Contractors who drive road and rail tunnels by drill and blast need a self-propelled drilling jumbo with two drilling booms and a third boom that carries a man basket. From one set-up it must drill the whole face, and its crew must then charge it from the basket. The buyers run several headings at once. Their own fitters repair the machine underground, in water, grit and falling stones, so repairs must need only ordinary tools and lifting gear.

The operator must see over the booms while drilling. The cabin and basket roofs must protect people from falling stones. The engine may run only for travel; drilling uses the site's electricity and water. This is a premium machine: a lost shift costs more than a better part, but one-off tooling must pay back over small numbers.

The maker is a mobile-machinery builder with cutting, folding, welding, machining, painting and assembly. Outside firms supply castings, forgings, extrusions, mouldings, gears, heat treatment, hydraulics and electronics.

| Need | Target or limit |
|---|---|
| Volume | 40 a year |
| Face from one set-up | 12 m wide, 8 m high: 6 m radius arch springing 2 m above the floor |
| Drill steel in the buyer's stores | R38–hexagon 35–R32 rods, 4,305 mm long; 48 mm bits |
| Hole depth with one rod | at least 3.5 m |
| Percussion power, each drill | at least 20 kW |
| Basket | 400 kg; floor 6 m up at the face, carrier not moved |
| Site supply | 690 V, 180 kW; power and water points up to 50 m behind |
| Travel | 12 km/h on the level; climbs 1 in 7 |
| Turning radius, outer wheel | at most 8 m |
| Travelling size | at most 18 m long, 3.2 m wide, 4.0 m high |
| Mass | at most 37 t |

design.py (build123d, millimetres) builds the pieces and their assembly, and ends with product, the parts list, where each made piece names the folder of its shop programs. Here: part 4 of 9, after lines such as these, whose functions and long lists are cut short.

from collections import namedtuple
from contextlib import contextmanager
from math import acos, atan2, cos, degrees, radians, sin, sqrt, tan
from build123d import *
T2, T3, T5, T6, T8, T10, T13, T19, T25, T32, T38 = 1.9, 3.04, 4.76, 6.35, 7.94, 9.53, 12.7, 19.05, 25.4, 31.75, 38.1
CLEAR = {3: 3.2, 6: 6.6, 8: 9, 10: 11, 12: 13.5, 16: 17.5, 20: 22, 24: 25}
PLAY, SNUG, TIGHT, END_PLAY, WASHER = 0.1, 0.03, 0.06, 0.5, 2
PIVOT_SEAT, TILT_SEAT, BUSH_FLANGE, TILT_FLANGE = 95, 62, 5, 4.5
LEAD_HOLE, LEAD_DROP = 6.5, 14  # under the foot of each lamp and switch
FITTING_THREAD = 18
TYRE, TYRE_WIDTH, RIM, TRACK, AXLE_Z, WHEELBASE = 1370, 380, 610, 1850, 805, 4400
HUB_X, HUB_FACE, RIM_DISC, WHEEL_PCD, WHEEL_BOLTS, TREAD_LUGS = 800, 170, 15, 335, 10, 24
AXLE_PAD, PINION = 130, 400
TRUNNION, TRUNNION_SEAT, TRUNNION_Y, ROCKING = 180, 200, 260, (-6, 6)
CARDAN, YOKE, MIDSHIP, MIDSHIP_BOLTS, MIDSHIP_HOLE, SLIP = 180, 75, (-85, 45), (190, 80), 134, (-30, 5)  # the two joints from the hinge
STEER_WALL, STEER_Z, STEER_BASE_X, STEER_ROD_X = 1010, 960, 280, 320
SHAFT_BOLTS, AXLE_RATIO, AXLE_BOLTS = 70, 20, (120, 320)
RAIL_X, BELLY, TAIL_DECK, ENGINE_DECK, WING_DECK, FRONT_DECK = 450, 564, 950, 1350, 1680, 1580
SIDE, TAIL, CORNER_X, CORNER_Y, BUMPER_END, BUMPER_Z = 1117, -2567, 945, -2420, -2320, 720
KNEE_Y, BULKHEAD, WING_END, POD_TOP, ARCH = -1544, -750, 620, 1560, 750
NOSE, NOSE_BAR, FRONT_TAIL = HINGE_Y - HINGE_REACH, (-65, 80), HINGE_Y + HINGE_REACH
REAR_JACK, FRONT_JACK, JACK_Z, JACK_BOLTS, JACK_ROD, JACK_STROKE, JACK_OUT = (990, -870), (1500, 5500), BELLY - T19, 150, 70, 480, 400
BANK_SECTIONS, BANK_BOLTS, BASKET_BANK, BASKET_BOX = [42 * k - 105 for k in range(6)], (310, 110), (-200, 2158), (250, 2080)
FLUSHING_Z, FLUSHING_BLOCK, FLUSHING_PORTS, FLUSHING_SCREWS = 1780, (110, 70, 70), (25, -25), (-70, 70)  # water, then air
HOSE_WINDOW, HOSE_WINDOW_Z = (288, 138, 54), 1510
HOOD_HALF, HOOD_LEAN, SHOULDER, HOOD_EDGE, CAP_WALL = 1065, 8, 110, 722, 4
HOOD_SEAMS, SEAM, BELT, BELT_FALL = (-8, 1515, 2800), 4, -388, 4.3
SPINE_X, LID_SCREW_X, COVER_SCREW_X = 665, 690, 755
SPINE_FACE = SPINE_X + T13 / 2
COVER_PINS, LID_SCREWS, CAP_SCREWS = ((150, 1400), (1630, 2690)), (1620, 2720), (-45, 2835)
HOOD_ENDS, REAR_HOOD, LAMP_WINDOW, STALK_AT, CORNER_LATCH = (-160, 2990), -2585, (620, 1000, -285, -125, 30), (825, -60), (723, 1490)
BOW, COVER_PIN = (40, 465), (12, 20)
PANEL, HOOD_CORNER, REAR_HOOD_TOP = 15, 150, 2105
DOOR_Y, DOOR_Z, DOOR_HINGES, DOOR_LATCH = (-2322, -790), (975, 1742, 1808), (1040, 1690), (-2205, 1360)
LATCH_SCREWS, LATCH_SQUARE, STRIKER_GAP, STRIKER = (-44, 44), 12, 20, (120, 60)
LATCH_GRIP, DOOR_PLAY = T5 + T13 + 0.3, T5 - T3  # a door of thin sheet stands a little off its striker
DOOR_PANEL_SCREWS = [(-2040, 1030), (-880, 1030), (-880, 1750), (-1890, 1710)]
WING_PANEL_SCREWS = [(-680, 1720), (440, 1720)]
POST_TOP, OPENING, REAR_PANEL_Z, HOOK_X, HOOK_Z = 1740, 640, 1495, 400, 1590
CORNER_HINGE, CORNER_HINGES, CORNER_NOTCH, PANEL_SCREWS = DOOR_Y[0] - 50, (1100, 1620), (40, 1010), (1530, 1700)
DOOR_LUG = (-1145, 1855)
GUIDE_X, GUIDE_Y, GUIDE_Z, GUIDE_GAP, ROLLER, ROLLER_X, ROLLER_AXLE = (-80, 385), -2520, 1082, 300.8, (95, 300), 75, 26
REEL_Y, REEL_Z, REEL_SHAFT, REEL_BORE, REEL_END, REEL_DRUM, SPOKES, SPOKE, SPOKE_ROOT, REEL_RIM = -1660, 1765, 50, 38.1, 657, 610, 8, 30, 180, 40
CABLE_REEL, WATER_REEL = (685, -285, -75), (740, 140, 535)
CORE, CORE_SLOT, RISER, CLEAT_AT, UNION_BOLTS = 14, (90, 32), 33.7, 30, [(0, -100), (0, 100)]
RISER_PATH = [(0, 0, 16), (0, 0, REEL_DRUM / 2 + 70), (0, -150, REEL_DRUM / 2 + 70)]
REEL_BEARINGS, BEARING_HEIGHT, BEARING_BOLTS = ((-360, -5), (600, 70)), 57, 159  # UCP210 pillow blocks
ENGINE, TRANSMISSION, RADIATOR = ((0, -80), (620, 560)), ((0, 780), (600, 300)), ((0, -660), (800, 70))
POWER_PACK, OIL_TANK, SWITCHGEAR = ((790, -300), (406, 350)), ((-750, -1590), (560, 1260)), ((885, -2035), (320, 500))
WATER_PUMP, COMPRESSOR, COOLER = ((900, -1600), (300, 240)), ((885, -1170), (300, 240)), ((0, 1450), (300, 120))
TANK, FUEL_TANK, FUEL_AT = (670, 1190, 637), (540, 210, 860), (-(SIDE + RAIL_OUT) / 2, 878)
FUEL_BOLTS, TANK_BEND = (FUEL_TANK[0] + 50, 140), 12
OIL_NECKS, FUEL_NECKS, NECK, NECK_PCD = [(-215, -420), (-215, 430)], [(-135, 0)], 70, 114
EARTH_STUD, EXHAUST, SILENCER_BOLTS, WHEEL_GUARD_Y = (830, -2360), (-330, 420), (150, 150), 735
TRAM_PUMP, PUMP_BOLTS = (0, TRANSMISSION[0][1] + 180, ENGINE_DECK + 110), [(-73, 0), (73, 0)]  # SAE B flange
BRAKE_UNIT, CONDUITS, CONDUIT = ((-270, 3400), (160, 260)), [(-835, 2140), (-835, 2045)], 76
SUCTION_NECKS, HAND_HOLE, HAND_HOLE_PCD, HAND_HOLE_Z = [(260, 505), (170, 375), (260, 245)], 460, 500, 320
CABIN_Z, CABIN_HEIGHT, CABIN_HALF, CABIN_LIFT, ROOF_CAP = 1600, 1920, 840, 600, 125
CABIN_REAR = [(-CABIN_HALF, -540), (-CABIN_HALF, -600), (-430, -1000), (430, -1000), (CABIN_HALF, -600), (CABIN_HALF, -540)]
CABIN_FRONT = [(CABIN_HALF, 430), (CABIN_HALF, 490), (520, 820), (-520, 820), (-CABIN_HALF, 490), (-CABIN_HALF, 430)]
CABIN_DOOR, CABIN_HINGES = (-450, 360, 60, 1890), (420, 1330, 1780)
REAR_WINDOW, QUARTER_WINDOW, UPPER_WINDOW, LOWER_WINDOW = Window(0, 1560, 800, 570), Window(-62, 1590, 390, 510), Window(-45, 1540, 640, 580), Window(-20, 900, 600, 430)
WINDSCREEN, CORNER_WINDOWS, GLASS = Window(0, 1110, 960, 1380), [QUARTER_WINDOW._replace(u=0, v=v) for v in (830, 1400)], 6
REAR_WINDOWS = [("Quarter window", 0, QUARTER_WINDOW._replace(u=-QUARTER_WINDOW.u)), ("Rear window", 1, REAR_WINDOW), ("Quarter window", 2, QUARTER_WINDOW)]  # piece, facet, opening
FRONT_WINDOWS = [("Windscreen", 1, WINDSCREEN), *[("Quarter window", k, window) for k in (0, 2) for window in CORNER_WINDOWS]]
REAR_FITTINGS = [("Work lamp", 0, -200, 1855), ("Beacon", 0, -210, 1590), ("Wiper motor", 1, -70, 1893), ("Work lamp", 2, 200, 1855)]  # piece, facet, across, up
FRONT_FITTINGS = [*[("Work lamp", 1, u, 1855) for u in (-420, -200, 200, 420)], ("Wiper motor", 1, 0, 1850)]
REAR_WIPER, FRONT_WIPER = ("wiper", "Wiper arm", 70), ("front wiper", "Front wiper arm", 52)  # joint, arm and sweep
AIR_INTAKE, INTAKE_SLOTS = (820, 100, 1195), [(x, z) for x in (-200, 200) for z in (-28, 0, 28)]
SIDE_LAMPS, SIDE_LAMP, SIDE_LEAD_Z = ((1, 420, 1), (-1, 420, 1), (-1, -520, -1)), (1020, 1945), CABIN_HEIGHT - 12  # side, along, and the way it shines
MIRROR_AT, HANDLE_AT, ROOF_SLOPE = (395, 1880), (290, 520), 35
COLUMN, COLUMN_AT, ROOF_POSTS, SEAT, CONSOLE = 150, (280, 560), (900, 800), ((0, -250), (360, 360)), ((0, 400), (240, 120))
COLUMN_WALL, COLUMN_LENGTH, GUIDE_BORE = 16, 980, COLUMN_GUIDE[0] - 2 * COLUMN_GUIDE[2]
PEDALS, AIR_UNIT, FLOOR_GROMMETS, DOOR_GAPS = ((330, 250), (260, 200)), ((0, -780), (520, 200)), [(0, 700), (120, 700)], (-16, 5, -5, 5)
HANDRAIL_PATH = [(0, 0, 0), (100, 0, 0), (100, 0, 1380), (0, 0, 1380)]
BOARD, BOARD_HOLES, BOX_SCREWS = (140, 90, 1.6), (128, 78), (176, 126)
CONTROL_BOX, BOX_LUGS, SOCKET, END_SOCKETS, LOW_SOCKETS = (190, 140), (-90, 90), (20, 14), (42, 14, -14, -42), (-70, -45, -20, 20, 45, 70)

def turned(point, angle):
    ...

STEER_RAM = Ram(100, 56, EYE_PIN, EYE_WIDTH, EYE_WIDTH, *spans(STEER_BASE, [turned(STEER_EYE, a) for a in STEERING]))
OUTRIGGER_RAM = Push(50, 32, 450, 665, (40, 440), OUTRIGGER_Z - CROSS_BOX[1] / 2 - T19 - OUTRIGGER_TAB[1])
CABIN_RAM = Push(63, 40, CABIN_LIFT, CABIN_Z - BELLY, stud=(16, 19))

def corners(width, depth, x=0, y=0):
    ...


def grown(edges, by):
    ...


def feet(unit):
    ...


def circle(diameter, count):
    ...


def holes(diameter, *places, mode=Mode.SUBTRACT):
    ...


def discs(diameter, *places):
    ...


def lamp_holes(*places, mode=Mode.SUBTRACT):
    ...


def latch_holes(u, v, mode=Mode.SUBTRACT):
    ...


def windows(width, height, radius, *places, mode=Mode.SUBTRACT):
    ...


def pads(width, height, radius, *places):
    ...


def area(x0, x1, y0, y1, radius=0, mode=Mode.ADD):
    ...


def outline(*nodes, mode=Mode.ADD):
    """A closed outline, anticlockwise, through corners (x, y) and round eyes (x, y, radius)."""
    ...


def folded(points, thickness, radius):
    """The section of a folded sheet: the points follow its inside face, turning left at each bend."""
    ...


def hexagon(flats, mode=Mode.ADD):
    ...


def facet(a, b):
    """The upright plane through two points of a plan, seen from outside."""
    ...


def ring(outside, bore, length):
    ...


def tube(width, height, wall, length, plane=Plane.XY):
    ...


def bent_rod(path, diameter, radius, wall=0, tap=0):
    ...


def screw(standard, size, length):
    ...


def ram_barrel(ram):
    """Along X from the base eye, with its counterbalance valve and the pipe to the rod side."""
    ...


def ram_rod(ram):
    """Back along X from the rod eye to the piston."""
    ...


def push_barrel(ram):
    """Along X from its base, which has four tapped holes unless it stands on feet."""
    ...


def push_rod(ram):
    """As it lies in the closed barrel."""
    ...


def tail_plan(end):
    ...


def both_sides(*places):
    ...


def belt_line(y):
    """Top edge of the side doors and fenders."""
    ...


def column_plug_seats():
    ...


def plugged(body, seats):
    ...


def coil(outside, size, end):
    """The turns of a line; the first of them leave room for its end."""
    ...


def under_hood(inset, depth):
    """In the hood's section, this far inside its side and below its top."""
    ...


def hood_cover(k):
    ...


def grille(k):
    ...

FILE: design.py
def hood_skin(wall, back, front, depth):
    """The hood's rounded body, this much outside its inside face, between two ends."""
    side, rear, nose = (radians(a) for a in (HOOD_LEAN, 14, 4))
    half, back, front = HOOD_HALF + wall / cos(side), back - wall / cos(rear), front + wall / cos(nose)
    with BuildPart() as p:
        with BuildSketch(Plane.YZ):
            outline(*[(back + z * tan(rear), z) for z in (wall, -depth)], *[(front - z * tan(nose), z) for z in (-depth, wall)])
        extrude(amount=2 * HOOD_HALF, both=True)
        with BuildSketch(Plane.XZ):
            outline(*[(z * tan(side) - half, z) for z in (wall, -depth)], *[(half - z * tan(side), z) for z in (-depth, wall)])
        extrude(amount=4000, both=True, mode=Mode.INTERSECT)
        fillet([e for e in p.edges() if abs(e.tangent_at().Z) > 0.5], HOOD_CORNER + wall)
        fillet(p.edges().group_by(Axis.Z)[-1], SHOULDER + wall)
    return p.part


def rear_corner_tool():
    return hood_skin(0, HOOD_ENDS[0], 700, 400)


def front_corner_tool():
    return hood_skin(0, 1700, HOOD_ENDS[1], 620)


def make_right_rear_cover():
    return hood_cover(0)


def make_left_rear_cover():
    return mirror(hood_cover(0), Plane.YZ)


def make_right_front_cover():
    return hood_cover(1)


def make_left_front_cover():
    return mirror(hood_cover(1), Plane.YZ)


def make_rear_grille():
    return grille(0)


def make_front_grille():
    return grille(1)


def make_right_lamp_corner():
    with BuildPart() as p:
        add(hood_skin(CAP_WALL, *HOOD_ENDS, 375))
        add(hood_skin(0, *HOOD_ENDS, 400), mode=Mode.SUBTRACT)
        with BuildSketch():
            area(520, 2 * HOOD_HALF, -500, HOOD_SEAMS[0] - SEAM)
        extrude(amount=500, both=True, mode=Mode.INTERSECT)
        with BuildSketch(Plane.XZ.offset(100)):
            area(*LAMP_WINDOW)
        extrude(amount=200, mode=Mode.SUBTRACT)
        with BuildSketch():
            discs(CLEAR[8], (LID_SCREW_X, CAP_SCREWS[0]), (COVER_SCREW_X, CAP_SCREWS[0]), STALK_AT)
        extrude(amount=CAP_WALL, mode=Mode.SUBTRACT)
    return p.part


def make_left_lamp_corner():
    return mirror(make_right_lamp_corner(), Plane.YZ)


def make_right_hood_corner():
    with BuildPart() as p:
        add(hood_skin(CAP_WALL, *HOOD_ENDS, 595))
        add(hood_skin(0, *HOOD_ENDS, 620), mode=Mode.SUBTRACT)
        with BuildSketch():
            area(HOOD_EDGE, 2 * HOOD_HALF, HOOD_SEAMS[2] + SEAM, 3500)
        extrude(amount=700, both=True, mode=Mode.INTERSECT)
        with BuildSketch():
            discs(CLEAR[8], (COVER_SCREW_X, CAP_SCREWS[1]))
        extrude(amount=CAP_WALL, mode=Mode.SUBTRACT)
    return p.part


def make_left_hood_corner():
    return mirror(make_right_hood_corner(), Plane.YZ)


def make_engine_lid():
    with BuildPart() as p:
        with BuildSketch(Plane.YZ):
            folded([(HOOD_ENDS[1] + 595 * tan(radians(4)), -595), (HOOD_ENDS[1], 0), (LID_SCREWS[0] - 40, 0)], T2, SHOULDER)
        extrude(amount=HOOD_EDGE - SEAM, both=True)
        with BuildSketch():
            discs(CLEAR[8], *both_sides(*[(LID_SCREW_X, y) for y in (*LID_SCREWS, CAP_SCREWS[1])]))
            pads(400, 40, 18, *both_sides(*[(250, 1800 + 80 * k) for k in range(5)]))
        extrude(amount=T2, mode=Mode.SUBTRACT)
    return p.part


def make_rear_hood():
    low = POST_TOP + T19 + T3
    with BuildPart() as p:
        with BuildSketch(Plane.YZ):
            folded([(-2375, REAR_HOOD_TOP), (REAR_HOOD, REAR_HOOD_TOP), (REAR_HOOD, low), (TAIL + 80, low)], T3, [SHOULDER, 12])
        extrude(amount=515, both=True)
        with BuildSketch(Plane.XZ):
            pads(135, 105, 15, (0, 1905))
        extrude(amount=-REAR_HOOD + 10, mode=Mode.SUBTRACT)
        with BuildSketch(Plane.XY.offset(low)):
            discs(CLEAR[8], *both_sides((400, TAIL + 55)))
        extrude(amount=-T3, mode=Mode.SUBTRACT)
    return p.part


def make_camera_bracket():
    with BuildPart() as p:
        with BuildSketch():
            folded([(75, 0), (75, 55), (-75, 55), (-75, 0)], T3, 4)
        extrude(amount=115 / 2, both=True)
        with BuildSketch(Plane.XZ):
            lamp_holes((0, 0), mode=Mode.ADD)
        extrude(amount=-70, mode=Mode.SUBTRACT)
    return p.part


def make_apron():
    with BuildPart() as p:
        with BuildSketch(Plane.YZ):
            folded([(WING_END + T3, 1900), (WING_END + T3, POD_TOP + T3), (STEER_WALL + 5, POD_TOP + T3)], T3, 6)
        extrude(amount=SIDE - 2, both=True)
        with BuildSketch(Plane.XZ):
            discs(CLEAR[8], *both_sides((800, WING_DECK - T19 / 2)))
            area(140, 440, 1690, 1840, 40)
            area(-620, -440, 1700, 1830, 40)
        extrude(amount=-(WING_END + 10), mode=Mode.SUBTRACT)
        with BuildSketch(Plane.XY.offset(POD_TOP)):
            discs(120, (FUEL_AT[0] + FUEL_NECKS[0][0], FUEL_AT[1]))
        extrude(amount=T3, mode=Mode.SUBTRACT)
    return p.part


def make_rear_panel():
    with BuildPart() as p:
        with BuildSketch(Plane.XZ):
            area(SEAM - OPENING, OPENING - SEAM, REAR_PANEL_Z, POST_TOP - 5, 6)
            holes(CLEAR[8], *both_sides(*[(605, z) for z in PANEL_SCREWS], *corners(120, 105, HOOK_X, HOOK_Z)))
            holes(CLEAR[8], *both_sides((125, PANEL_SCREWS[1])))
        extrude(amount=T3)
    return p.part


def corner_door(*openings):
    with BuildPart() as p:
        with BuildSketch(Plane.XY.offset(TAIL_DECK + 12)):
            folded([(OPENING, TAIL - DOOR_PLAY), (CORNER_X, TAIL - DOOR_PLAY), (SIDE - T3, CORNER_Y), (SIDE - T3, CORNER_HINGE - 8)], T3, 12)
        extrude(amount=POST_TOP - TAIL_DECK - 14)
        with BuildSketch(Plane.XZ.offset(-TAIL)):
            latch_holes(*CORNER_LATCH, Mode.ADD)
            for opening in openings:
                area(*opening, 25)
        extrude(amount=T5, mode=Mode.SUBTRACT)
        with BuildSketch(facet(*tail_plan(CORNER_Y)[3:5])):
            area(CORNER_NOTCH[0], 300, TAIL_DECK, CORNER_NOTCH[1])
        extrude(amount=100, both=True, mode=Mode.SUBTRACT)
    return p.part


def make_right_corner_door():
    return corner_door((785, 915, 1475, 1620), (690, 915, 1240, 1410))


def make_left_corner_door():
    return mirror(corner_door(), Plane.YZ)


def make_pendant_plate():
    with BuildPart() as p:
        with BuildSketch(Plane.XZ):
            area(SPINE_FACE, 940, 1220, 1640)
            lamp_holes((860, 1320), (860, 1545))
        extrude(amount=-T6)
    return p.part


def make_side_door():
    (back, front), (low, rear_top, front_top) = DOOR_Y, DOOR_Z
    with BuildPart() as p:
        with BuildSketch(Plane.YZ):
            outline((back, low), (front, low), (front, front_top), (back, rear_top))
            outline((DOOR_LUG[0] - 45, rear_top), (DOOR_LUG[0] + 45, rear_top), (*DOOR_LUG, 35))  # its lifting eye
            holes(30, DOOR_LUG)
            area(-1760, -990, 1110, 1670, 20, Mode.SUBTRACT)
            area(-1590, -1335, 900, 1075, 15, Mode.SUBTRACT)
            holes(CLEAR[6], *DOOR_PANEL_SCREWS)
            latch_holes(*DOOR_LATCH)
        extrude(amount=T3 / 2, both=True)
    return p.part


def make_door_louvre_panel():
    front = DOOR_Y[1] - 45
    cells = [(-1530 + 210 * column, 1590 - 104 * row) for row in range(5) for column in range(3) if row in (0, 3, 4) or column == 2]
    with BuildPart() as p:
        with BuildSketch(Plane.YZ):
            outline((-2130, DOOR_Z[0]), (front, DOOR_Z[0]), (front, belt_line(front)), (-1945, belt_line(-1945)))
            windows(180, 70, 15, *cells)
            windows(215, 180, 18, (-1625, 1435))
            windows(180, 174, 15, (-1320, 1434))
            area(-1590, -1335, 900, 1075, 15, Mode.SUBTRACT)
            area(-1225, -1030, 1735, 1900, 15, Mode.SUBTRACT)
            holes(6, *DOOR_PANEL_SCREWS)
        extrude(amount=PANEL / 2, both=True)
    return p.part


def make_wing_louvre_panel():
    with BuildPart() as p:
        with BuildSketch(Plane.YZ):
            outline((-730, 1580), (WING_END - 100, 1600), (WING_END - 100, belt_line(WING_END - 100)), (-730, belt_line(-730)))
            holes(2 * ARCH + 140, (0, AXLE_Z))
            windows(165, 70, 15, *[(-520 + 195 * k, 1735 + 4 * k) for k in range(4)])
            windows(170, 130, 15, (290, 1725))
            holes(6, *WING_PANEL_SCREWS)
        extrude(amount=PANEL / 2, both=True)
    return p.part


# Cabin
def cabin_wall(plan, openings, fittings):
    """A folded wall; its three broad facets have windows, and holes for fittings."""
    with BuildPart() as p:
        with BuildSketch(Plane.XY.offset(T19)):
            folded(plan, T3, 10)
        extrude(amount=CABIN_HEIGHT - T19)
        for _, k, window in openings:
            with BuildSketch(facet(*plan[k + 1:k + 3])):
                pads(window.w, window.h, 25, window[:2])
                for place in [fitting[2:] for fitting in fittings if fitting[1] == k]:
                    lamp_holes(place, mode=Mode.ADD)
            extrude(amount=T3, mode=Mode.SUBTRACT)
    return p.part


def cabin_plan(margin):
    outline(*CABIN_REAR[1:5], *CABIN_FRONT[1:5])
    offset(amount=margin, kind=Kind.INTERSECTION)


def roof_skin(wall, below=0):
    slope = radians(ROOF_SLOPE)
    with BuildPart() as p:
        with BuildSketch(Plane.XY.offset(-below)):
            cabin_plan(25 + wall / cos(slope) + below * tan(slope))
        extrude(amount=ROOF_CAP + wall + below, taper=ROOF_SLOPE)
        fillet([e for e in p.edges() if e.center().Z > 1], 25 + wall)
    return p.part


def pane(window):
    with BuildPart() as p:
        with BuildSketch():
            pads(window.w + 24, window.h + 24, 30)
        extrude(amount=GLASS)
    return p.part


def window_seal(window):
    with BuildPart() as p:
        with BuildSketch():
            pads(window.w + 40, window.h + 40, 35)
            windows(window.w - 10, window.h - 10, 20)
        extrude(amount=3)
    return p.part


def make_cabin_floor():
    with BuildPart() as p:
        with BuildSketch():
            cabin_plan(10)
            holes(CABIN_RAM.stud[0], *both_sides(COLUMN_AT))
            holes(12, *feet(SEAT), *feet(CONSOLE), *feet(PEDALS), *feet(AIR_UNIT))
            holes(150, *both_sides((130, AIR_UNIT[0][1])))
            holes(70, *FLOOR_GROMMETS)
        extrude(amount=T19)
    return p.part


def make_cabin_column():
    return plugged(tube(COLUMN, COLUMN, COLUMN_WALL, COLUMN_LENGTH), column_plug_seats())


def make_cabin_rear_wall():
    with BuildPart() as p:
        add(cabin_wall(CABIN_REAR, REAR_WINDOWS, REAR_FITTINGS))
        with BuildSketch(facet(*CABIN_REAR[2:4])), Locations((0, AIR_INTAKE[2])):
            pads(380, 18, 8, *INTAKE_SLOTS)
        extrude(amount=T3, mode=Mode.SUBTRACT)
    return p.part


def make_cabin_front_wall():
    return cabin_wall(CABIN_FRONT, FRONT_WINDOWS, FRONT_FITTINGS)


def make_cabin_left_wall():
    with BuildPart() as p:
        with BuildSketch(Plane.YZ):
            area(CABIN_REAR[0][1], CABIN_FRONT[0][1], T19, CABIN_HEIGHT)
            holes(CLEAR[8], MIRROR_AT)
            holes(LEAD_HOLE, *[(y - 25 * way, SIDE_LEAD_Z) for s, y, way in SIDE_LAMPS if s < 0])
            windows(*UPPER_WINDOW[2:], 25, UPPER_WINDOW[:2])
            windows(*LOWER_WINDOW[2:], 25, LOWER_WINDOW[:2])
        extrude(amount=T3 / 2, both=True)
    return p.part


def make_door_frame():
    with BuildPart() as p:
        with BuildSketch(Plane.YZ):
            area(CABIN_REAR[0][1], CABIN_FRONT[0][1], T19, CABIN_HEIGHT)
            holes(CLEAR[8], MIRROR_AT)
            holes(LEAD_HOLE, *[(y - 25 * way, SIDE_LEAD_Z) for s, y, way in SIDE_LAMPS if s > 0])
            area(*[edge + gap for edge, gap in zip(CABIN_DOOR, DOOR_GAPS)], 25, Mode.SUBTRACT)
        extrude(amount=T3 / 2, both=True)
    return p.part


def make_door_seal():
    """Bonded inside the frame, from the striker round to the striker; the door presses into its lip"""
    opening = [edge + gap for edge, gap in zip(CABIN_DOOR, DOOR_GAPS)]
    with BuildPart() as p:
        with BuildSketch(Plane.YZ):
            area(*grown(opening, 15), 35)
            area(*grown(CABIN_DOOR, -14), 15, Mode.SUBTRACT)
            windows(200, STRIKER[1], 0, (CABIN_DOOR[1], HANDLE_AT[1]))
        extrude(amount=-6)
    return p.part


def make_cabin_door():
    with BuildPart() as p:
        with BuildSketch(Plane.YZ):
            area(*CABIN_DOOR, 20)
            latch_holes(*HANDLE_AT)
            windows(*UPPER_WINDOW[2:], 25, UPPER_WINDOW[:2])
            windows(*LOWER_WINDOW[2:], 25, LOWER_WINDOW[:2])
        extrude(amount=T3 / 2, both=True)
    return p.part


def make_door_stiffener():
    """The frame of the door, on its inside"""
    with BuildPart() as p:
        with BuildSketch(Plane.YZ):
            area(*grown(CABIN_DOOR, -20), 20)
            for window in (UPPER_WINDOW, LOWER_WINDOW):
                windows(window.w + 10, window.h + 10, 30, window[:2])
            area(CABIN_DOOR[0] + 70, HANDLE_AT[0] - 130, CABIN_DOOR[2] + 70, LOWER_WINDOW.v - 270, 30, Mode.SUBTRACT)
            windows(240, 190, 20, (HANDLE_AT[0] + 40, HANDLE_AT[1]))
        extrude(amount=-T13)
    return p.part


def make_door_striker():
    """Stops a door, and takes its latch's cam behind it."""
    with BuildPart() as p:
        with BuildSketch(Plane.YZ):
            pads(*STRIKER, 12)
        extrude(amount=-T13)
    return p.part


def make_cover_bow():
    width, drop = BOW
    top, side = T13 + width, DOOR_PLAY + T13 + width
    with BuildPart() as p:
        with BuildSketch(Plane.XZ):
            folded([under_hood(side, drop), under_hood(side, top), (SPINE_FACE, -top)], width, SHOULDER - top)
        extrude(amount=T13 / 2, both=True)
    return p.part


def make_striker_post():
    with BuildPart() as p:
        with BuildSketch(Plane.XZ):
            outline((SIDE - 30, -720), (SIDE, -720), (SIDE, -560), under_hood(DOOR_PLAY + T13, 510), under_hood(DOOR_PLAY + T13, 440), (SIDE - 30, -440))
        extrude(amount=T13 / 2, both=True)
    return p.part


def make_latch_cam():
    """It reaches 30 behind the striker; its tail is the inside handle."""
    with BuildPart() as p:
        with BuildSketch():
            outline((-37, 0, 13), (47, 0, 13))
            windows(LATCH_SQUARE + 0.4, LATCH_SQUARE + 0.4, 0)
        extrude(amount=-T5)
    return p.part


def make_cabin_post():
    return tube(50, 50, 5, CABIN_HEIGHT - T19)


def make_roof_plate():
    with BuildPart() as p:
        with BuildSketch():
            cabin_plan(15)
            holes(40, (0, 650))
        extrude(amount=T8)
    return p.part


def make_roof_post():
    with BuildPart() as p:
        with BuildSketch():
            discs(30)
        extrude(amount=ROOF_CAP - T8)
        with BuildSketch(Plane.XY.offset(ROOF_CAP - T8)):
            discs(8)
        extrude(amount=-20, mode=Mode.SUBTRACT)
    return p.part


def make_lamp_arm():
    with BuildPart() as p:
        with BuildSketch(Plane.XZ):
            outline((CABIN_HALF + T3, CABIN_HEIGHT - 25), (CABIN_HALF + T3, CABIN_HEIGHT - 100), (*SIDE_LAMP, 30))
            lamp_holes(SIDE_LAMP)
        extrude(amount=T6 / 2, both=True)
    return p.part


def make_roof_cap():
    with BuildPart() as p:
        add(roof_skin(CAP_WALL))
        add(roof_skin(0, 20), mode=Mode.SUBTRACT)
        with BuildSketch(Plane.XY.offset(ROOF_CAP)):
            discs(CLEAR[8], *corners(*ROOF_POSTS))
        extrude(amount=CAP_WALL, mode=Mode.SUBTRACT)
    return p.part


def make_handrail():
    return bent_rod(HANDRAIL_PATH, 28, 56, 3)


def make_rear_window_seal():
    return window_seal(REAR_WINDOW)


def make_quarter_window_seal():
    return window_seal(QUARTER_WINDOW)


def make_upper_window_seal():
    return window_seal(UPPER_WINDOW)


def make_lower_window_seal():
    return window_seal(LOWER_WINDOW)


def make_windscreen_seal():
    return window_seal(WINDSCREEN)


def make_valve_driver_board():
    with BuildPart() as p:
        with BuildSketch():
            pads(*BOARD[:2], 0)
            holes(CLEAR[3], *corners(*BOARD_HOLES))
        extrude(amount=BOARD[2])
    return p.part


# Bought units of the carrier
def foot_plate(unit, thread, margin=50):
    pads(unit[1][0] + margin, unit[1][1] + margin, 10)
    holes(CLEAR[thread], *corners(*unit[1]))


def fitting(*tiers):
    """A lamp, latch or button housing, tier on tier (width, height, radius, depth), with an M8 hole in its back."""
    with BuildPart() as p:
        for k, (*size, depth) in enumerate(tiers):
            with BuildSketch(Plane.XY.offset(sum(tier[3] for tier in tiers[:k]))):
                pads(*size)
            extrude(amount=depth)
        with BuildSketch():
            discs(8)
        extrude(amount=FITTING_THREAD, mode=Mode.SUBTRACT)
    return p.part


def make_latch_case():
    with BuildPart() as p:
        with BuildSketch():
            pads(110, 135, 14)
            holes(16)
        extrude(amount=16)
        with BuildSketch():
            discs(8, *[(0, up) for up in LATCH_SCREWS])
        extrude(amount=14, mode=Mode.SUBTRACT)
        with BuildSketch(Plane.XY.offset(16)):
            discs(74)
        extrude(amount=-9, mode=Mode.SUBTRACT)
    return p.part


def make_latch_spindle():
    """A quarter-turn spindle, with a tapped square for its cam."""
    with BuildPart() as p:
        with BuildSketch(Plane.XZ):
            outline((0, -LATCH_GRIP), (11, -LATCH_GRIP), (11, -PLAY), (8 - PLAY, -PLAY), (8 - PLAY, 16), (0, 16))
        revolve(axis=Axis.Z)
        with BuildSketch(Plane.XY.offset(-LATCH_GRIP)):
            pads(LATCH_SQUARE, LATCH_SQUARE, 1)
        extrude(amount=-T5)
        with BuildSketch(Plane.XY.offset(-LATCH_GRIP - T5)):
            discs(8)
        extrude(amount=16, mode=Mode.SUBTRACT)
        with BuildSketch(Plane.XY.offset(16)):
            pads(66, 24, 10)
        extrude(amount=PLAY - 9)
    return p.part


def neck_fitting(head, stem):
    """A flanged tank fitting with its gasket; head and stem are (diameter, length)."""
    with BuildPart() as p:
        with BuildSketch():
            discs(NECK_PCD + 22)
            holes(CLEAR[8], *circle(NECK_PCD, 4))
        extrude(amount=6)
        for (diameter, length), way in ((head, 1), (stem, -1)):
            with BuildSketch():
                discs(diameter)
            extrude(amount=way * length)
    return p.part


def rotary_union(diameter, length):
    """The fixed part, bolted to the case of the reel's motor."""
    with BuildPart() as p:
        with BuildSketch():
            pads(50, 230, 20)
            holes(CLEAR[10], *UNION_BOLTS)
        extrude(amount=12)
        with BuildSketch():
            discs(diameter)
        extrude(amount=length)
        with BuildSketch(Plane.XZ):
            area(0, 30, 0, 20)
            area(0, diameter / 2 - 10, 20, length - 20)
        revolve(axis=Axis.Z, mode=Mode.SUBTRACT)
    return p.part


def union_rotor(diameter, length):
    """Its stem is screwed into the motor's hollow shaft."""
    with BuildPart() as p:
        with BuildSketch(Plane.XZ):
            area(0, 24, -48, 0)
            area(0, 30 - PLAY, 0, 30)
            area(0, diameter / 2 - 10 - PLAY, 20 + PLAY, length - 20 - PLAY)
            area(0, REEL_BORE / 2, -48, length / 2, mode=Mode.SUBTRACT)
        revolve(axis=Axis.Z)
    return p.part


def cardan_shaft(length):
    """Along Z from flange to flange."""
    end = [(0, 0), (65, 0), (65, 12), (28, 12), (28, 55), (52, 65), (52, 105), (38, 115)]
    with BuildPart() as p:
        with BuildSketch(Plane.XZ):
            outline(*end, *[(r, length - z) for r, z in end[::-1]])
        revolve(axis=Axis.Z)
        with BuildSketch(Plane.XY, Plane.XY.offset(length - 12)):
            discs(CLEAR[12], *corners(SHAFT_BOLTS, SHAFT_BOLTS))
        extrude(amount=12, mode=Mode.SUBTRACT)
    return p.part


def cardan_fork():
    """Along Z from the centre of the joint, with the seats of the cross along X."""
    with BuildPart() as p:
        with BuildSketch(Plane.YZ):
            outline((0, 0, 20), (20, YOKE - 12), (-20, YOKE - 12))
            holes(22)
        extrude(amount=48, both=True)
        Box(64, 40, 84, mode=Mode.SUBTRACT)
    return p.part


def make_axle():
    shoulder = TRUNNION_Y - T38 / 2 - BUSH_FLANGE - END_PLAY
    half = [(140, 200), (240, 110), (620, 110), (640, 185), (HUB_X, 185), (HUB_X, 70), (HUB_X + 150, 70), (HUB_X + 150, 90), (HUB_X + 190, 90), (HUB_X + 190, 0)]
    with BuildPart() as p:
        with BuildSketch():
            outline(*half, *[(-x, r) for x, r in half[::-1]])
        revolve(axis=Axis.X)
        with BuildSketch():
            outline((0, -290), ((TRUNNION - 0.2) / 2, -290), ((TRUNNION - 0.2) / 2, -shoulder), (120, -shoulder), (120, shoulder), ((TRUNNION - 0.2) / 2, shoulder),
                    ((TRUNNION - 0.2) / 2, 290), (0, 290))
        revolve(axis=Axis.Y)
        with BuildSketch(Plane.YZ):
            discs(60 + 2 * PLAY)
        extrude(amount=HUB_X + 190, both=True, mode=Mode.SUBTRACT)
        with BuildSketch():
            outline((0, 0), (35 + PLAY, 0), (35 + PLAY, 100 - PLAY), (55, 100 - PLAY), (55, 160 + PLAY), (35 + PLAY, 160 + PLAY), (35 + PLAY, 290), (0, 290))
        revolve(axis=Axis.Y, mode=Mode.SUBTRACT)
        with BuildSketch(Plane.XY.offset(AXLE_PAD)):
            pads(180, 380, 15, (-RAIL_X, 0), (RAIL_X, 0))
            holes(CLEAR[24], *both_sides(*corners(*AXLE_BOLTS, RAIL_X)))
        extrude(amount=-40)
    return p.part


def make_axle_pinion():
    with BuildPart() as p:
        with BuildSketch():
            outline((0, 31), (35, 31), (35, 100), (55 - PLAY, 100), (55 - PLAY, 160), (35, 160), (35, PINION - 25), (65, PINION - 25), (65, PINION), (0, PINION))
        revolve(axis=Axis.Y)
        with BuildSketch(Plane.XZ.offset(-PINION)):
            discs(12, *corners(SHAFT_BOLTS, SHAFT_BOLTS))
        extrude(amount=22, mode=Mode.SUBTRACT)
    return p.part


def make_wheel_hub():
    with BuildPart() as p:
        with BuildSketch(Plane.XZ):
            outline((70 + PLAY, END_PLAY), (150, END_PLAY), (150, HUB_FACE - 30), (195, HUB_FACE - 30), (195, HUB_FACE), (140, HUB_FACE), (140, HUB_FACE + 20), (132, 275), (115, 290), (0, 290),
                    (0, 1 - HUB_X), (30, 1 - HUB_X), (30, 190 + PLAY), (90 + PLAY, 190 + PLAY), (90 + PLAY, 150 - PLAY), (70 + PLAY, 150 - PLAY))
        revolve(axis=Axis.Z)
        with BuildSketch(Plane.XY.offset(HUB_FACE)):
            discs(20, *circle(WHEEL_PCD, WHEEL_BOLTS))
        extrude(amount=-30, mode=Mode.SUBTRACT)
    return p.part


def make_rim():
    disc, seat = HUB_X + HUB_FACE - TRACK / 2, RIM / 2
    with BuildPart() as p:
        with BuildSketch(Plane.XZ):
            outline((140.5, disc), (seat - 14, disc), (seat - 14, -160), (seat + 30, -160), (seat + 30, -145), (seat, -145), (seat, 145), (seat + 30, 145), (seat + 30, 165), (seat + 5, 172), (seat - 5, 150),
                    (seat - 22, 150), (seat - 30, disc + 40), (seat - 70, disc + RIM_DISC), (140.5, disc + RIM_DISC))
        revolve(axis=Axis.Z)
        with BuildSketch():
            discs(CLEAR[20], *circle(WHEEL_PCD, WHEEL_BOLTS))
        extrude(amount=100, mode=Mode.SUBTRACT)
    return p.part


def make_tyre():
    tread, wide = TYRE / 2, TYRE_WIDTH / 2
    half = [(RIM / 2, 145), (RIM / 2 + 31, 145), (RIM / 2 + 40, 168), (420, wide - 4), (490, wide), (570, wide - 6), (645, wide - 20), (tread - 14, wide - 38), (tread, 70)]
    with BuildPart() as p:
        with BuildSketch(Plane.XZ):
            outline(*[(r, -z) for r, z in half], *half[::-1])
        revolve(axis=Axis.Z)
        for side in (-1, 1):
            for start, depth in ((25, 32), (wide - 32, 115)):
                with BuildSketch(Plane.XY.offset(side * start)):
                    with PolarLocations(tread, TREAD_LUGS, side * 90 / TREAD_LUGS):
                        outline((-depth, -24), (10, -38), (10, 38), (-depth, 24))
                extrude(amount=side * wide, mode=Mode.SUBTRACT)
    return p.part


def diesel():
    with BuildPart() as p:
        with BuildSketch():
            foot_plate(ENGINE, 16)
        extrude(amount=20)
        with BuildSketch(Plane.XZ):
            outline((-170, 20), (170, 20), (250, 250), (170, 480), (150, 720), (-150, 720), (-170, 480), (-250, 250))
        extrude(amount=400, both=True)
        with BuildSketch(Plane.XZ.offset(-400)):
            discs(440, (0, 250))
        extrude(amount=-200)
        with BuildSketch(Plane.XZ):
            discs(220, (250, 680), (-250, 680))
        extrude(amount=260, both=True)
    return p.part


def make_silencer():
    """Hangs under the engine deck, inside the rail; its tail pipe ends at the underside of the frame."""
    with BuildPart() as p:
        with BuildSketch():
            pads(190, 190, 15)
            holes(12, *corners(*SILENCER_BOLTS))
        extrude(amount=-14)
        with BuildSketch(Plane.XZ):
            outline((0, -760), (35, -760), (35, -640), (85, -600), (85, -40), (50, -14), (50, 70), (0, 70))
        revolve(axis=Axis.Z)
    return p.part


def make_engine():
    """The diesel with its gearbox and drop box, drawn from the gearbox's feet."""
    drop = AXLE_Z - ENGINE_DECK
    with BuildPart() as p:
        with BuildSketch():
            foot_plate(TRANSMISSION, 16)
        extrude(amount=20)
        with BuildSketch(Plane.XZ):
            outline((0, drop, 130), (180, 0), (-180, 0))
        extrude(amount=100, both=True)
        with BuildSketch(Plane.XZ.offset(260)):
            area(-230, 230, 20, 200, 40)
        extrude(amount=-440)
        with BuildSketch(Plane.XZ):
            discs(70 + 2 * PLAY, (0, drop))
        extrude(amount=100, both=True, mode=Mode.SUBTRACT)
        with BuildSketch(Plane.XZ.offset(-180)):
            discs(12, *[(x, TRAM_PUMP[2] - ENGINE_DECK) for x, _ in PUMP_BOLTS])
        extrude(amount=26, mode=Mode.SUBTRACT)
        with Locations(Y * (ENGINE[0][1] - TRANSMISSION[0][1])):
            add(diesel())
    return p.part


def make_output_shaft():
    with BuildPart() as p:
        with BuildSketch():
            area(0, 65, -140, 140)
            area(35, 70, -100 - PLAY, 100 + PLAY, mode=Mode.SUBTRACT)
        revolve(axis=Axis.Y)
        with BuildSketch(Plane.XZ.offset(-140), Plane.XZ.offset(140)):
            discs(12, *corners(SHAFT_BOLTS, SHAFT_BOLTS))
        extrude(amount=22, both=True, mode=Mode.SUBTRACT)
    return p.part


def make_tramming_pump():
    """On the gearbox's engine-driven take-off: 99 l/min at 2200 rpm, of which the steering has the first 53, and 24 for the brakes."""
    with BuildPart() as p:
        with BuildSketch():
            outline((-73, 0, 16), (0, 0, 60), (73, 0, 16), (0, 0, 60))
            holes(CLEAR[12], *PUMP_BOLTS)
        extrude(amount=14)
        for length, size in ((160, 112), (245, 90)):
            with BuildSketch():
                pads(size, size, 30)
            extrude(amount=length)
    return p.part


def make_rear_shaft():
    return cardan_shaft(TRANSMISSION[0][1] - 140 - PINION)


def make_middle_shaft():
    return cardan_shaft(NOSE + MIDSHIP[0] - TRANSMISSION[0][1] - 140)


def make_front_shaft():
    return cardan_shaft(WHEELBASE - PINION - FRONT_TAIL + MIDSHIP[0])

def make_midship_bearing():
    with BuildPart() as p:
        with BuildSketch():
            pads(230, 136, 20)
            holes(CLEAR[12], *corners(*MIDSHIP_BOLTS))
            holes(60 + 2 * PLAY)
        extrude(amount=20)
        with BuildSketch():
            discs(MIDSHIP_HOLE - 2)
            holes(60 + 2 * PLAY)
        extrude(amount=-50)
    return p.part


def make_midship_shaft():
    with BuildPart() as p:
        with BuildSketch(Plane.XZ):
            area(0, 65, *MIDSHIP)
            area(30, 70, -50 - PLAY, 20 + PLAY, mode=Mode.SUBTRACT)
        revolve(axis=Axis.Z)
        with BuildSketch(*[Plane.XY.offset(z) for z in MIDSHIP]):
            discs(12, *corners(SHAFT_BOLTS, SHAFT_BOLTS))
        extrude(amount=22, both=True, mode=Mode.SUBTRACT)
    return p.part


def make_flange_yoke():
    with BuildPart() as p:
        add(cardan_fork())
        with BuildSketch(Plane.XY.offset(YOKE)):
            discs(130)
            holes(CLEAR[12], *corners(SHAFT_BOLTS, SHAFT_BOLTS))
        extrude(amount=-12)
    return p.part


def make_cardan_cross():
    with BuildPart() as p:
        for plane in (Plane.XY, Plane.YZ):
            for diameter, reach in ((30 if plane == Plane.XY else 29, 32 - PLAY), (22 - PLAY, 48)):
                with BuildSketch(plane):
                    discs(diameter)
                extrude(amount=reach, both=True)
    return p.part


def make_slip_sleeve():
    with BuildPart() as p:
        add(cardan_fork())
        with BuildSketch(Plane.XZ):
            area(0, 35, YOKE - 12, 250)
            area(0, 28, 110 + SLIP[0], 130 + SLIP[1], mode=Mode.SUBTRACT)
        revolve(axis=Axis.Z)
        with BuildSketch(Plane.XY.offset(130)):
            hexagon(40)
        extrude(amount=120, mode=Mode.SUBTRACT)
    return p.part


def make_slip_spline():
    with BuildPart() as p:
        add(cardan_fork())
        with BuildSketch(Plane.XY.offset(YOKE - 12)):
            hexagon(40 - PLAY)
        extrude(amount=2 * CARDAN - 130 - YOKE + 12)
        with BuildSketch(Plane.XY.offset(2 * CARDAN - 130)):
            discs(56 - PLAY)
        extrude(amount=20)
    return p.part


def make_radiator():
    with BuildPart() as p:
        with BuildSketch():
            foot_plate(RADIATOR, 12, 40)
        extrude(amount=10)
        with BuildSketch(Plane.XZ):
            area(-370, 370, 10, 850, 20)
        extrude(amount=50, both=True)
        with BuildSketch(Plane.XZ):
            discs(620, (0, 450))
            holes(580, (0, 450))
            discs(160, (0, 450))
        extrude(amount=-130)
    return p.part


def make_power_pack():
    with BuildPart() as p:
        with BuildSketch():
            foot_plate(POWER_PACK, 16)
        extrude(amount=25)
        with BuildSketch():
            pads(260, 380, 10)
        extrude(amount=80)
        with BuildSketch(Plane.XY.offset(250)):
            outline((0, -440), (190, -440), (215, -400), (215, 330), (150, 380), (100, 420), (100, 700), (70, 700), (70, 850), (0, 850))
        revolve(axis=Axis((0, 0, 250), (0, 1, 0)))
        with BuildSketch(Plane.XY.offset(400)):
            pads(200, 220, 12)
        extrude(amount=90)
    return p.part


def make_switchgear():
    with BuildPart() as p:
        with BuildSketch():
            foot_plate(SWITCHGEAR, 12, 40)
        extrude(amount=10)
        with BuildSketch(Plane.XY.offset(10)):
            pads(360, 450, 8)
        extrude(amount=740)
    return p.part


def make_water_pump():
    with BuildPart() as p:
        with BuildSketch():
            foot_plate(WATER_PUMP, 12, 40)
        extrude(amount=10)
        with BuildSketch(Plane.XZ):
            outline((0, 0), (120, 0), (120, 120), (80, 130), (80, 300), (135, 320), (135, 620), (100, 650), (0, 650))
        revolve(axis=Axis.Z)
    return p.part


def make_compressor():
    with BuildPart() as p:
        with BuildSketch():
            foot_plate(COMPRESSOR, 12, 40)
        extrude(amount=10)
        with BuildSketch(Plane.XY.offset(10)):
            pads(250, 380, 25)
        extrude(amount=420)
        with BuildSketch(Plane.XY.offset(430)):
            discs(180, (0, -90))
            discs(110, (0, 110))
        extrude(amount=200)
    return p.part


def make_oil_cooler():
    with BuildPart() as p:
        with BuildSketch():
            foot_plate(COOLER, 12, 40)
        extrude(amount=10)
        with BuildSketch():
            pads(200, 60, 5)
        extrude(amount=40)
        with BuildSketch(Plane.YZ):
            discs(90, (0, 70))
        extrude(amount=380, both=True)
    return p.part


def make_brake_unit():
    with BuildPart() as p:
        with BuildSketch():
            foot_plate(BRAKE_UNIT, 12, 40)
        extrude(amount=10)
        with BuildSketch():
            pads(110, 300, 6)
        extrude(amount=100)
        with BuildSketch():
            discs(95, (0, -100), (0, 0), (0, 100))
        extrude(amount=400)
    return p.part


def make_battery_box():
    with BuildPart() as p:
        with BuildSketch():
            pads(FUEL_TANK[0] + 80, FUEL_TANK[1], 12)
        extrude(amount=480)
        with BuildSketch():
            discs(12, *corners(*FUEL_BOLTS))
        extrude(amount=20, mode=Mode.SUBTRACT)
    return p.part


def make_body_washer():
    return ring(24, 8.4, WASHER)


def make_cable_grommet():
    with BuildPart() as p:
        with BuildSketch(Plane.XZ):
            outline((26, 0), (35, 0), (35, T19), (42, T19), (42, T19 + 5), (26, T19 + 5))
        revolve(axis=Axis.Z)
    return p.part


def make_window_grommet():
    width, height, radius = HOSE_WINDOW
    with BuildPart() as p:
        with BuildSketch(Plane.YZ):
            pads(width, height, radius)
            windows(width - 8, height - 8, radius - 4)
        extrude(amount=T13 / 2, both=True)
        with BuildSketch(Plane.YZ.offset(T13 / 2)):
            pads(width + 12, height + 12, radius + 6)
            windows(width - 8, height - 8, radius - 4)
        extrude(amount=2)
    return p.part


def make_earth_lug():
    with BuildPart() as p:
        with BuildSketch():
            outline((0, 0, 12), (40, 0, 7))
            holes(13)
        extrude(amount=4)
    return p.part


def make_filler_breather():
    """Its pressure feeds the pumps, whose inlets lie 0.45 m above the oil."""
    return neck_fitting((80, 60), (60, 100))


def make_return_filter():
    return neck_fitting((84, 65), (NECK - 2, 250))


def make_fuel_pickup():
    return neck_fitting((80, 60), (14, FUEL_TANK[2]))


def make_suction_pipe():
    """165 l/min flows in it at 0.9 m/s."""
    with BuildPart() as p:
        add(neck_fitting((66, 15), (66, 15)))
        add(bent_rod([(0, 0, 100 - TANK[2]), (0, 0, 115), (0, 130, 115)], 64, 80))
    return p.part


def make_cleaning_cover():
    with BuildPart() as p:
        with BuildSketch():
            discs(HAND_HOLE_PCD + 36)
            holes(CLEAR[8], *circle(HAND_HOLE_PCD, 12))
        extrude(amount=6)
        with BuildSketch():
            pads(40, 150, 12, (0, 140))
            discs(44, (0, -195))
        extrude(amount=28)
    return p.part


def make_valve_bank():
    with BuildPart() as p:
        with BuildSketch():
            pads(350, 150, 8)
            holes(CLEAR[12], *corners(*BANK_BOLTS))
        extrude(amount=13)
        with BuildSketch():
            pads(260, 110, 4)
        extrude(amount=150)
        with BuildSketch(Plane.XY.offset(150)):
            discs(33, *[(x, y) for x in BANK_SECTIONS for y in (-28, 28)])
        extrude(amount=70)
    return p.part


def make_flushing_valve():
    """Water and air enter from below and leave by its face; the two coils stand on top"""
    width, height, depth = FLUSHING_BLOCK
    with BuildPart() as p:
        with BuildSketch():
            pads(width, height, 4)
        extrude(amount=depth)
        with BuildSketch():
            pads(width + 55, 40, 8)
            holes(CLEAR[8], *[(x, 0) for x in FLUSHING_SCREWS])
        extrude(amount=5)
        with BuildSketch(Plane.XZ.offset(-height / 2)):
            discs(33, *[(x, depth / 2) for x in FLUSHING_PORTS])
        extrude(amount=-50)
    return p.part


def socket_seats(way):
    """On the wall of a control box that faces this way: four at each end, and six underneath."""
    if way.Y:
        return [Plane((x, -CONTROL_BOX[1] / 2, 34), x_dir=Z, z_dir=way) for x in LOW_SOCKETS]
    return [Plane((way.X * CONTROL_BOX[0] / 2, y, 34), x_dir=Z, z_dir=way) for y in END_SOCKETS]


def make_control_box():
    """Each lead plugs into a sealed, keyed socket of its own, which is wired to the board; spare sockets are capped."""
    with BuildPart() as p:
        with BuildSketch():
            pads(*CONTROL_BOX, 6)
        extrude(amount=55)
        with BuildSketch():
            pads(40, 205, 8)
            holes(CLEAR[8], *[(0, y) for y in BOX_LUGS])
        extrude(amount=5)
        with BuildSketch(Plane.XY.offset(4)):
            pads(182, 110, 3)
            pads(160, 132, 3)
        extrude(amount=55, mode=Mode.SUBTRACT)
        with BuildSketch():
            discs(7, *corners(*BOARD_HOLES))
        extrude(amount=14)
        with BuildSketch(Plane.XY.offset(14)):
            discs(3, *corners(*BOARD_HOLES))
        extrude(amount=-8, mode=Mode.SUBTRACT)
        with BuildSketch(Plane.XY.offset(55)):
            discs(6, *corners(*BOX_SCREWS))
        extrude(amount=-14, mode=Mode.SUBTRACT)
        with BuildSketch(*[seat for way in (X, -X, -Y) for seat in socket_seats(way)]):
            discs(SOCKET[0])
            holes(SOCKET[0] - 5)
            pads(2, 2, 0, (SOCKET[0] / 2 - 2.5, 0))
        extrude(amount=SOCKET[1])
    return p.part


def make_control_box_lid():
    with BuildPart() as p:
        with BuildSketch():
            pads(*CONTROL_BOX, 6)
            holes(CLEAR[6], *corners(*BOX_SCREWS))
        extrude(amount=4)
    return p.part


def make_steering_barrel():
    return ram_barrel(STEER_RAM)


def make_steering_rod():
    return ram_rod(STEER_RAM)


def make_outrigger_barrel():
    return push_barrel(OUTRIGGER_RAM)


def make_outrigger_rod():
    return push_rod(OUTRIGGER_RAM)


def make_cabin_barrel():
    return push_barrel(CABIN_RAM)


def make_cabin_rod():
    return push_rod(CABIN_RAM)


def make_jack_barrel():
    gland = -95
    with BuildPart() as p:
        with BuildSketch(Plane.XZ):
            outline((JACK_ROD / 2 + PLAY, gland), (72, gland), (72, 0), (66, 0), (66, JACK_STROKE + 60), (0, JACK_STROKE + 60), (0, JACK_STROKE + 30), (55, JACK_STROKE + 30), (55, -20), (JACK_ROD / 2 + PLAY, -20))
        revolve(axis=Axis.Z)
        with BuildSketch():
            pads(195, 195, 20)
            holes(120)
            holes(CLEAR[16], *corners(JACK_BOLTS, JACK_BOLTS))
        extrude(amount=-25)
    return p.part


def make_jack_rod():
    piston = JACK_Z - 20 + JACK_STROKE - JACK_OUT
    with BuildPart() as p:
        with BuildSketch(Plane.XZ):
            outline((0, 0), (80, 0), (80, 15), (50, 35), (JACK_ROD / 2, 45), (JACK_ROD / 2, piston), (55 - PLAY, piston), (55 - PLAY, piston + 50), (0, piston + 50))
        revolve(axis=Axis.Z)
    return p.part


def make_pillow_block():
    with BuildPart() as p:
        with BuildSketch(Plane.YZ):
            area(-103, 103, -BEARING_HEIGHT, 21 - BEARING_HEIGHT)
            outline((-58, -40), (58, -40), (0, 0, 56))
            holes(70)
        extrude(amount=25, both=True)
        with BuildSketch(Plane.YZ):
            discs(80)
        extrude(amount=8, both=True, mode=Mode.SUBTRACT)
        with BuildSketch():
            discs(CLEAR[16], (0, -BEARING_BOLTS / 2), (0, BEARING_BOLTS / 2))
        extrude(amount=-BEARING_HEIGHT, mode=Mode.SUBTRACT)
    return p.part


def make_bearing_insert():
    with BuildPart() as p:
        with BuildSketch(Plane.YZ):
            discs(70 - PLAY)
            holes(REEL_SHAFT)
        extrude(amount=26, both=True)
        with BuildSketch(Plane.YZ):
            discs(80 - PLAY)
            holes(REEL_SHAFT)
        extrude(amount=8 - PLAY, both=True)
    return p.part


def make_reel_motor():
    with BuildPart() as p:
        with BuildSketch():
            pads(170, 170, 15)
            holes(CLEAR[10], *corners(140, 140))
        extrude(amount=13)
        with BuildSketch():
            discs(150)
        extrude(amount=170)
        with BuildSketch(Plane.XY.offset(170)):
            pads(50, 230, 20)
            holes(10, *UNION_BOLTS)
        extrude(amount=-15)
        with BuildSketch(Plane.XZ):
            outline((0, 0), (40, 0), (40, 40), (50, 40), (50, 70), (0, 70))
            area(0, 32, 0, 170)
        revolve(axis=Axis.Z, mode=Mode.SUBTRACT)
    return p.part


def make_reel_motor_shaft():
    socket = REEL_END - SPINE_FACE
    with BuildPart() as p:
        with BuildSketch(Plane.XZ):
            outline((REEL_BORE / 2, socket), (REEL_SHAFT / 2, socket), (REEL_SHAFT / 2, -40), (40 - PLAY, -40), (40 - PLAY, 40 + PLAY), (50 - PLAY, 40 + PLAY), (50 - PLAY, 70 - PLAY),
                    (32 - PLAY, 70 - PLAY), (32 - PLAY, 170), (24, 170), (24, 118), (REEL_BORE / 2, 118))
        revolve(axis=Axis.Z)
    return p.part


def make_slip_ring():
    return rotary_union(160, 160)


def make_slip_ring_rotor():
    return union_rotor(160, 160)


def make_water_swivel():
    return rotary_union(90, 120)


def make_water_swivel_rotor():
    return union_rotor(90, 120)


def make_cable_coil():
    return coil(1180, CABLE_REEL, -280)


def make_hose_coil():
    return coil(1020, WATER_REEL, RISER_PATH[-1][1])


def make_cable_cleat():
    with BuildPart() as p:
        with BuildSketch(Plane.XZ):
            area(-45, 45, 0, 80, 5)
            holes(50, (0, 40))
        extrude(amount=20, both=True)
    return p.part


def make_hinge_pin_leaf():
    with BuildPart() as p:
        with BuildSketch():
            discs(24)
            area(-13, -7, 0, 45)
        extrude(amount=-60)
        with BuildSketch():
            discs(10)
        extrude(amount=40)
        with BuildSketch(Plane.XY.offset(40)):
            discs(14)
        extrude(amount=6)
        with BuildSketch():
            outline((0, 0), (11, 0), (0, 11))
        extrude(amount=8)
    return p.part


def make_hinge_socket_leaf():
    with BuildPart() as p:
        with BuildSketch():
            discs(24)
            area(-13, -7, -45, 0)
        extrude(amount=60)
        with BuildSketch(Plane.XZ):
            outline((0, 0), (5.1, 0), (5.1, 39.9), (7.1, 39.9), (7.1, 46.2), (0, 46.2))
        revolve(axis=Axis.Z, mode=Mode.SUBTRACT)
        with BuildSketch():
            discs(22.4)
            area(-12, 0, 0, 12, mode=Mode.SUBTRACT)
        extrude(amount=8.2, mode=Mode.SUBTRACT)
    return p.part


def make_roller_axle():
    with BuildPart() as p:
        with BuildSketch(Plane.XZ):
            outline((0, -16), (8, -16), (8, 0), (ROLLER_AXLE / 2, 0), (ROLLER_AXLE / 2, GUIDE_GAP + T13), (0, GUIDE_GAP + T13))
        revolve(axis=Axis.Z)
        with BuildSketch(Plane.XY.offset(GUIDE_GAP + T13)):
            hexagon(32)
        extrude(amount=10)
    return p.part


def make_work_lamp():
    with BuildPart() as p:
        add(fitting((40, 40, 8, 20), (115, 115, 22, 65)))
        with BuildSketch(Plane.XY.offset(85)):
            discs(42, *corners(48, 48))
        extrude(amount=6, taper=40)
    return p.part


def make_tail_lamp():
    with BuildPart() as p:
        add(fitting((190, 115, 18, 70)))
        with BuildSketch(Plane.XY.offset(70)):
            discs(34, *[(x, y) for x in (-42, 0, 42) for y in (-22, 22)])
        extrude(amount=5, taper=40)
    return p.part


def make_signal_lamp():
    return fitting((105, 125, 12, 50), (85, 105, 12, 12))


def make_camera():
    return fitting((70, 60, 8, 40), (34, 34, 16, 10))


def make_stop_button():
    return fitting((75, 120, 20, 45), (22, 22, 10, 10), (42, 42, 20, 14))


def make_reel_switch():
    return fitting((70, 85, 6, 55), (30, 50, 6, 10))


def make_cover_pin():
    radius, length = COVER_PIN[0] / 2, COVER_PIN[1]
    with BuildPart() as p:
        with BuildSketch(Plane.XZ):
            outline((0, -11), (4, -11), (4, 0), (radius, 0), (radius, length - 6), (radius - 3, length), (0, length))
        revolve(axis=Axis.Z)
    return p.part


def make_beacon():
    with BuildPart() as p:
        add(fitting((60, 40, 5, 110)))
        with BuildSketch(Plane.XZ.offset(-10)):
            discs(120, (0, 110))
        extrude(amount=-150, taper=4)
    return p.part


def make_mirror():
    with BuildPart() as p:
        add(fitting((36, 36, 10, 190)))
        with BuildSketch(Plane.YZ):
            area(-130, 0, 155, 185)
            area(-440, -120, 60, 280, 35)
        extrude(amount=16, both=True)
    return p.part


def make_wiper_motor():
    with BuildPart() as p:
        add(fitting((40, 40, 8, 32), (110, 90, 15, 38)))
        with BuildSketch(Plane.XZ):
            outline((0, 30), (14, 30), (14, 40), (8, 40), (8, 70), (0, 70))
        revolve(axis=Axis.Z, mode=Mode.SUBTRACT)
    return p.part


def make_wiper_arm():
    with BuildPart() as p:
        with BuildSketch(Plane.XZ):
            outline((0, 30 + PLAY), (14 - PLAY, 30 + PLAY), (14 - PLAY, 40 - PLAY), (8 - PLAY, 40 - PLAY), (8 - PLAY, 82), (0, 82))
        revolve(axis=Axis.Z)
        with BuildSketch(Plane.XY.offset(72)):
            outline((0, 0, 24), (380, -310, 24))
            outline((31, -25, 14), (349, -285, 14), mode=Mode.SUBTRACT)
        extrude(amount=10)
        with BuildSketch(Plane.XY.offset(GLASS)):
            discs(12, (380, -310))
        extrude(amount=70)
        with BuildSketch(Plane.XY.offset(GLASS)):
            area(372, 388, -460, -130)
        extrude(amount=22)
    return p.part


def make_front_wiper_arm():
    middle = tuple(turned((0, -680), FRONT_WIPER[2] / 2))[:2]
    with BuildPart() as p:
        with BuildSketch(Plane.XZ):
            outline((0, 30 + PLAY), (14 - PLAY, 30 + PLAY), (14 - PLAY, 40 - PLAY), (8 - PLAY, 40 - PLAY), (8 - PLAY, 82), (0, 82))
        revolve(axis=Axis.Z)
        with BuildSketch(Plane.XY.offset(72)):
            outline((0, 0, 14), (*middle, 7))
        extrude(amount=10)
        with BuildSketch(Plane.XY.offset(GLASS + 10)):
            discs(12, middle)
        extrude(amount=60)
        with BuildSketch(Plane.XY.offset(GLASS)), Locations(middle):
            Rectangle(16, 650, rotation=FRONT_WIPER[2] / 2)
        extrude(amount=22)
    return p.part


def make_prism():
    with BuildPart() as p:
        with BuildSketch(Plane.XZ):
            outline((0, -10), (4, -10), (4, 0), (13, 0), (23, 12), (23, 54), (16, 64), (0, 64))
        revolve(axis=Axis.Z)
    return p.part


def make_extinguisher():
    with BuildPart() as p:
        with BuildSketch(Plane.XZ):
            outline((4, 0), (22, 0), (22, 100), (83, 100), (83, 200), (80, 200), (80, 310), (83, 310), (83, 335), (80, 335), (80, 400), (65, 435), (25, 460), (25, 520), (0, 520), (0, FITTING_THREAD), (4, FITTING_THREAD))
        revolve(axis=Axis.Z)
        with BuildSketch(Plane.XZ):
            outline((-30, 505), (95, 490), (95, 500), (0, 535), (-30, 535))
        extrude(amount=12, both=True)
    return p.part


def make_seat():
    with BuildPart() as p:
        with BuildSketch():
            foot_plate(SEAT, 12, 40)
        extrude(amount=10)
        with BuildSketch():
            pads(260, 260, 30)
        extrude(amount=380)
        with BuildSketch(Plane.YZ):
            outline((-200, 420, 50), (220, 430, 60), (-160, 490), (-260, 1130, 45))
        extrude(amount=240, both=True)
        with BuildSketch(Plane.YZ):
            area(-220, 280, 620, 690, 20)
        extrude(amount=340, both=True)
        with BuildSketch(Plane.XY.offset(610)):
            area(-240, 240, -150, 300)
        extrude(amount=100, mode=Mode.SUBTRACT)
        with BuildSketch(Plane.XY.offset(690)):
            discs(40, (-290, 230), (290, 230))
        extrude(amount=130)
    return p.part


def make_console():
    with BuildPart() as p:
        with BuildSketch():
            foot_plate(CONSOLE, 12, 40)
        extrude(amount=10)
        with BuildSketch():
            pads(170, 120, 15)
        extrude(amount=900)
        with BuildSketch(Plane.YZ):
            outline((-190, 820), (60, 820), (60, 920), (130, 1220), (85, 1230), (10, 930), (-190, 870))
        extrude(amount=200, both=True)
    return p.part


def make_pedal_unit():
    with BuildPart() as p:
        with BuildSketch():
            foot_plate(PEDALS, 12, 40)
        extrude(amount=10)
        with BuildSketch():
            pads(200, 80, 6, (0, 70))
        extrude(amount=70)
        with BuildSketch(Plane.YZ.offset(-105), Plane.YZ.offset(25)):
            outline((-110, 10), (-85, 10), (110, 150), (102, 162))
        extrude(amount=80)
    return p.part


def make_air_conditioner():
    """Behind the seat; it draws fresh air through the slots under the rear window, and its condenser breathes through the floor."""
    with BuildPart() as p:
        with BuildSketch():
            foot_plate(AIR_UNIT, 12, 40)
        extrude(amount=10)
        with BuildSketch():
            pads(470, 260, 20)
        extrude(amount=620)
        with BuildSketch(Plane.XY.offset(620)):
            pads(380, 20, 5, *[(0, 40 * k - 80) for k in range(5)])
        extrude(amount=-10, mode=Mode.SUBTRACT)
        width, height, level = AIR_INTAKE
        wall = Plane.XZ.offset(AIR_UNIT[0][1] - CABIN_REAR[2][1] - END_PLAY)
        with BuildSketch(wall):
            pads(width, height, 10, (0, level - T19))
            area(-120, 120, 500, level - T19)
        extrude(amount=-95)
        with BuildSketch(wall):
            pads(width - 20, height - 20, 5, (0, level - T19))
        extrude(amount=-40, mode=Mode.SUBTRACT)
    return p.part


def make_rear_window():
    return pane(REAR_WINDOW)


def make_quarter_window():
    return pane(QUARTER_WINDOW)


def make_upper_window():
    return pane(UPPER_WINDOW)


def make_lower_window():
    return pane(LOWER_WINDOW)


def make_windscreen():
    return pane(WINDSCREEN)


# Screws: class 10.9 from M12, all set with medium thread locker
def make_bolt_m8x35():
    return screw("ISO4017", 8, 35)


def make_bolt_m10x25():
    return screw("ISO4017", 10, 25)


def make_bolt_m12x30():
    return screw("ISO4017", 12, 30)


def make_bolt_m12x45():
    return screw("ISO4017", 12, 45)


def make_bolt_m12x55():
    return screw("ISO4017", 12, 55)
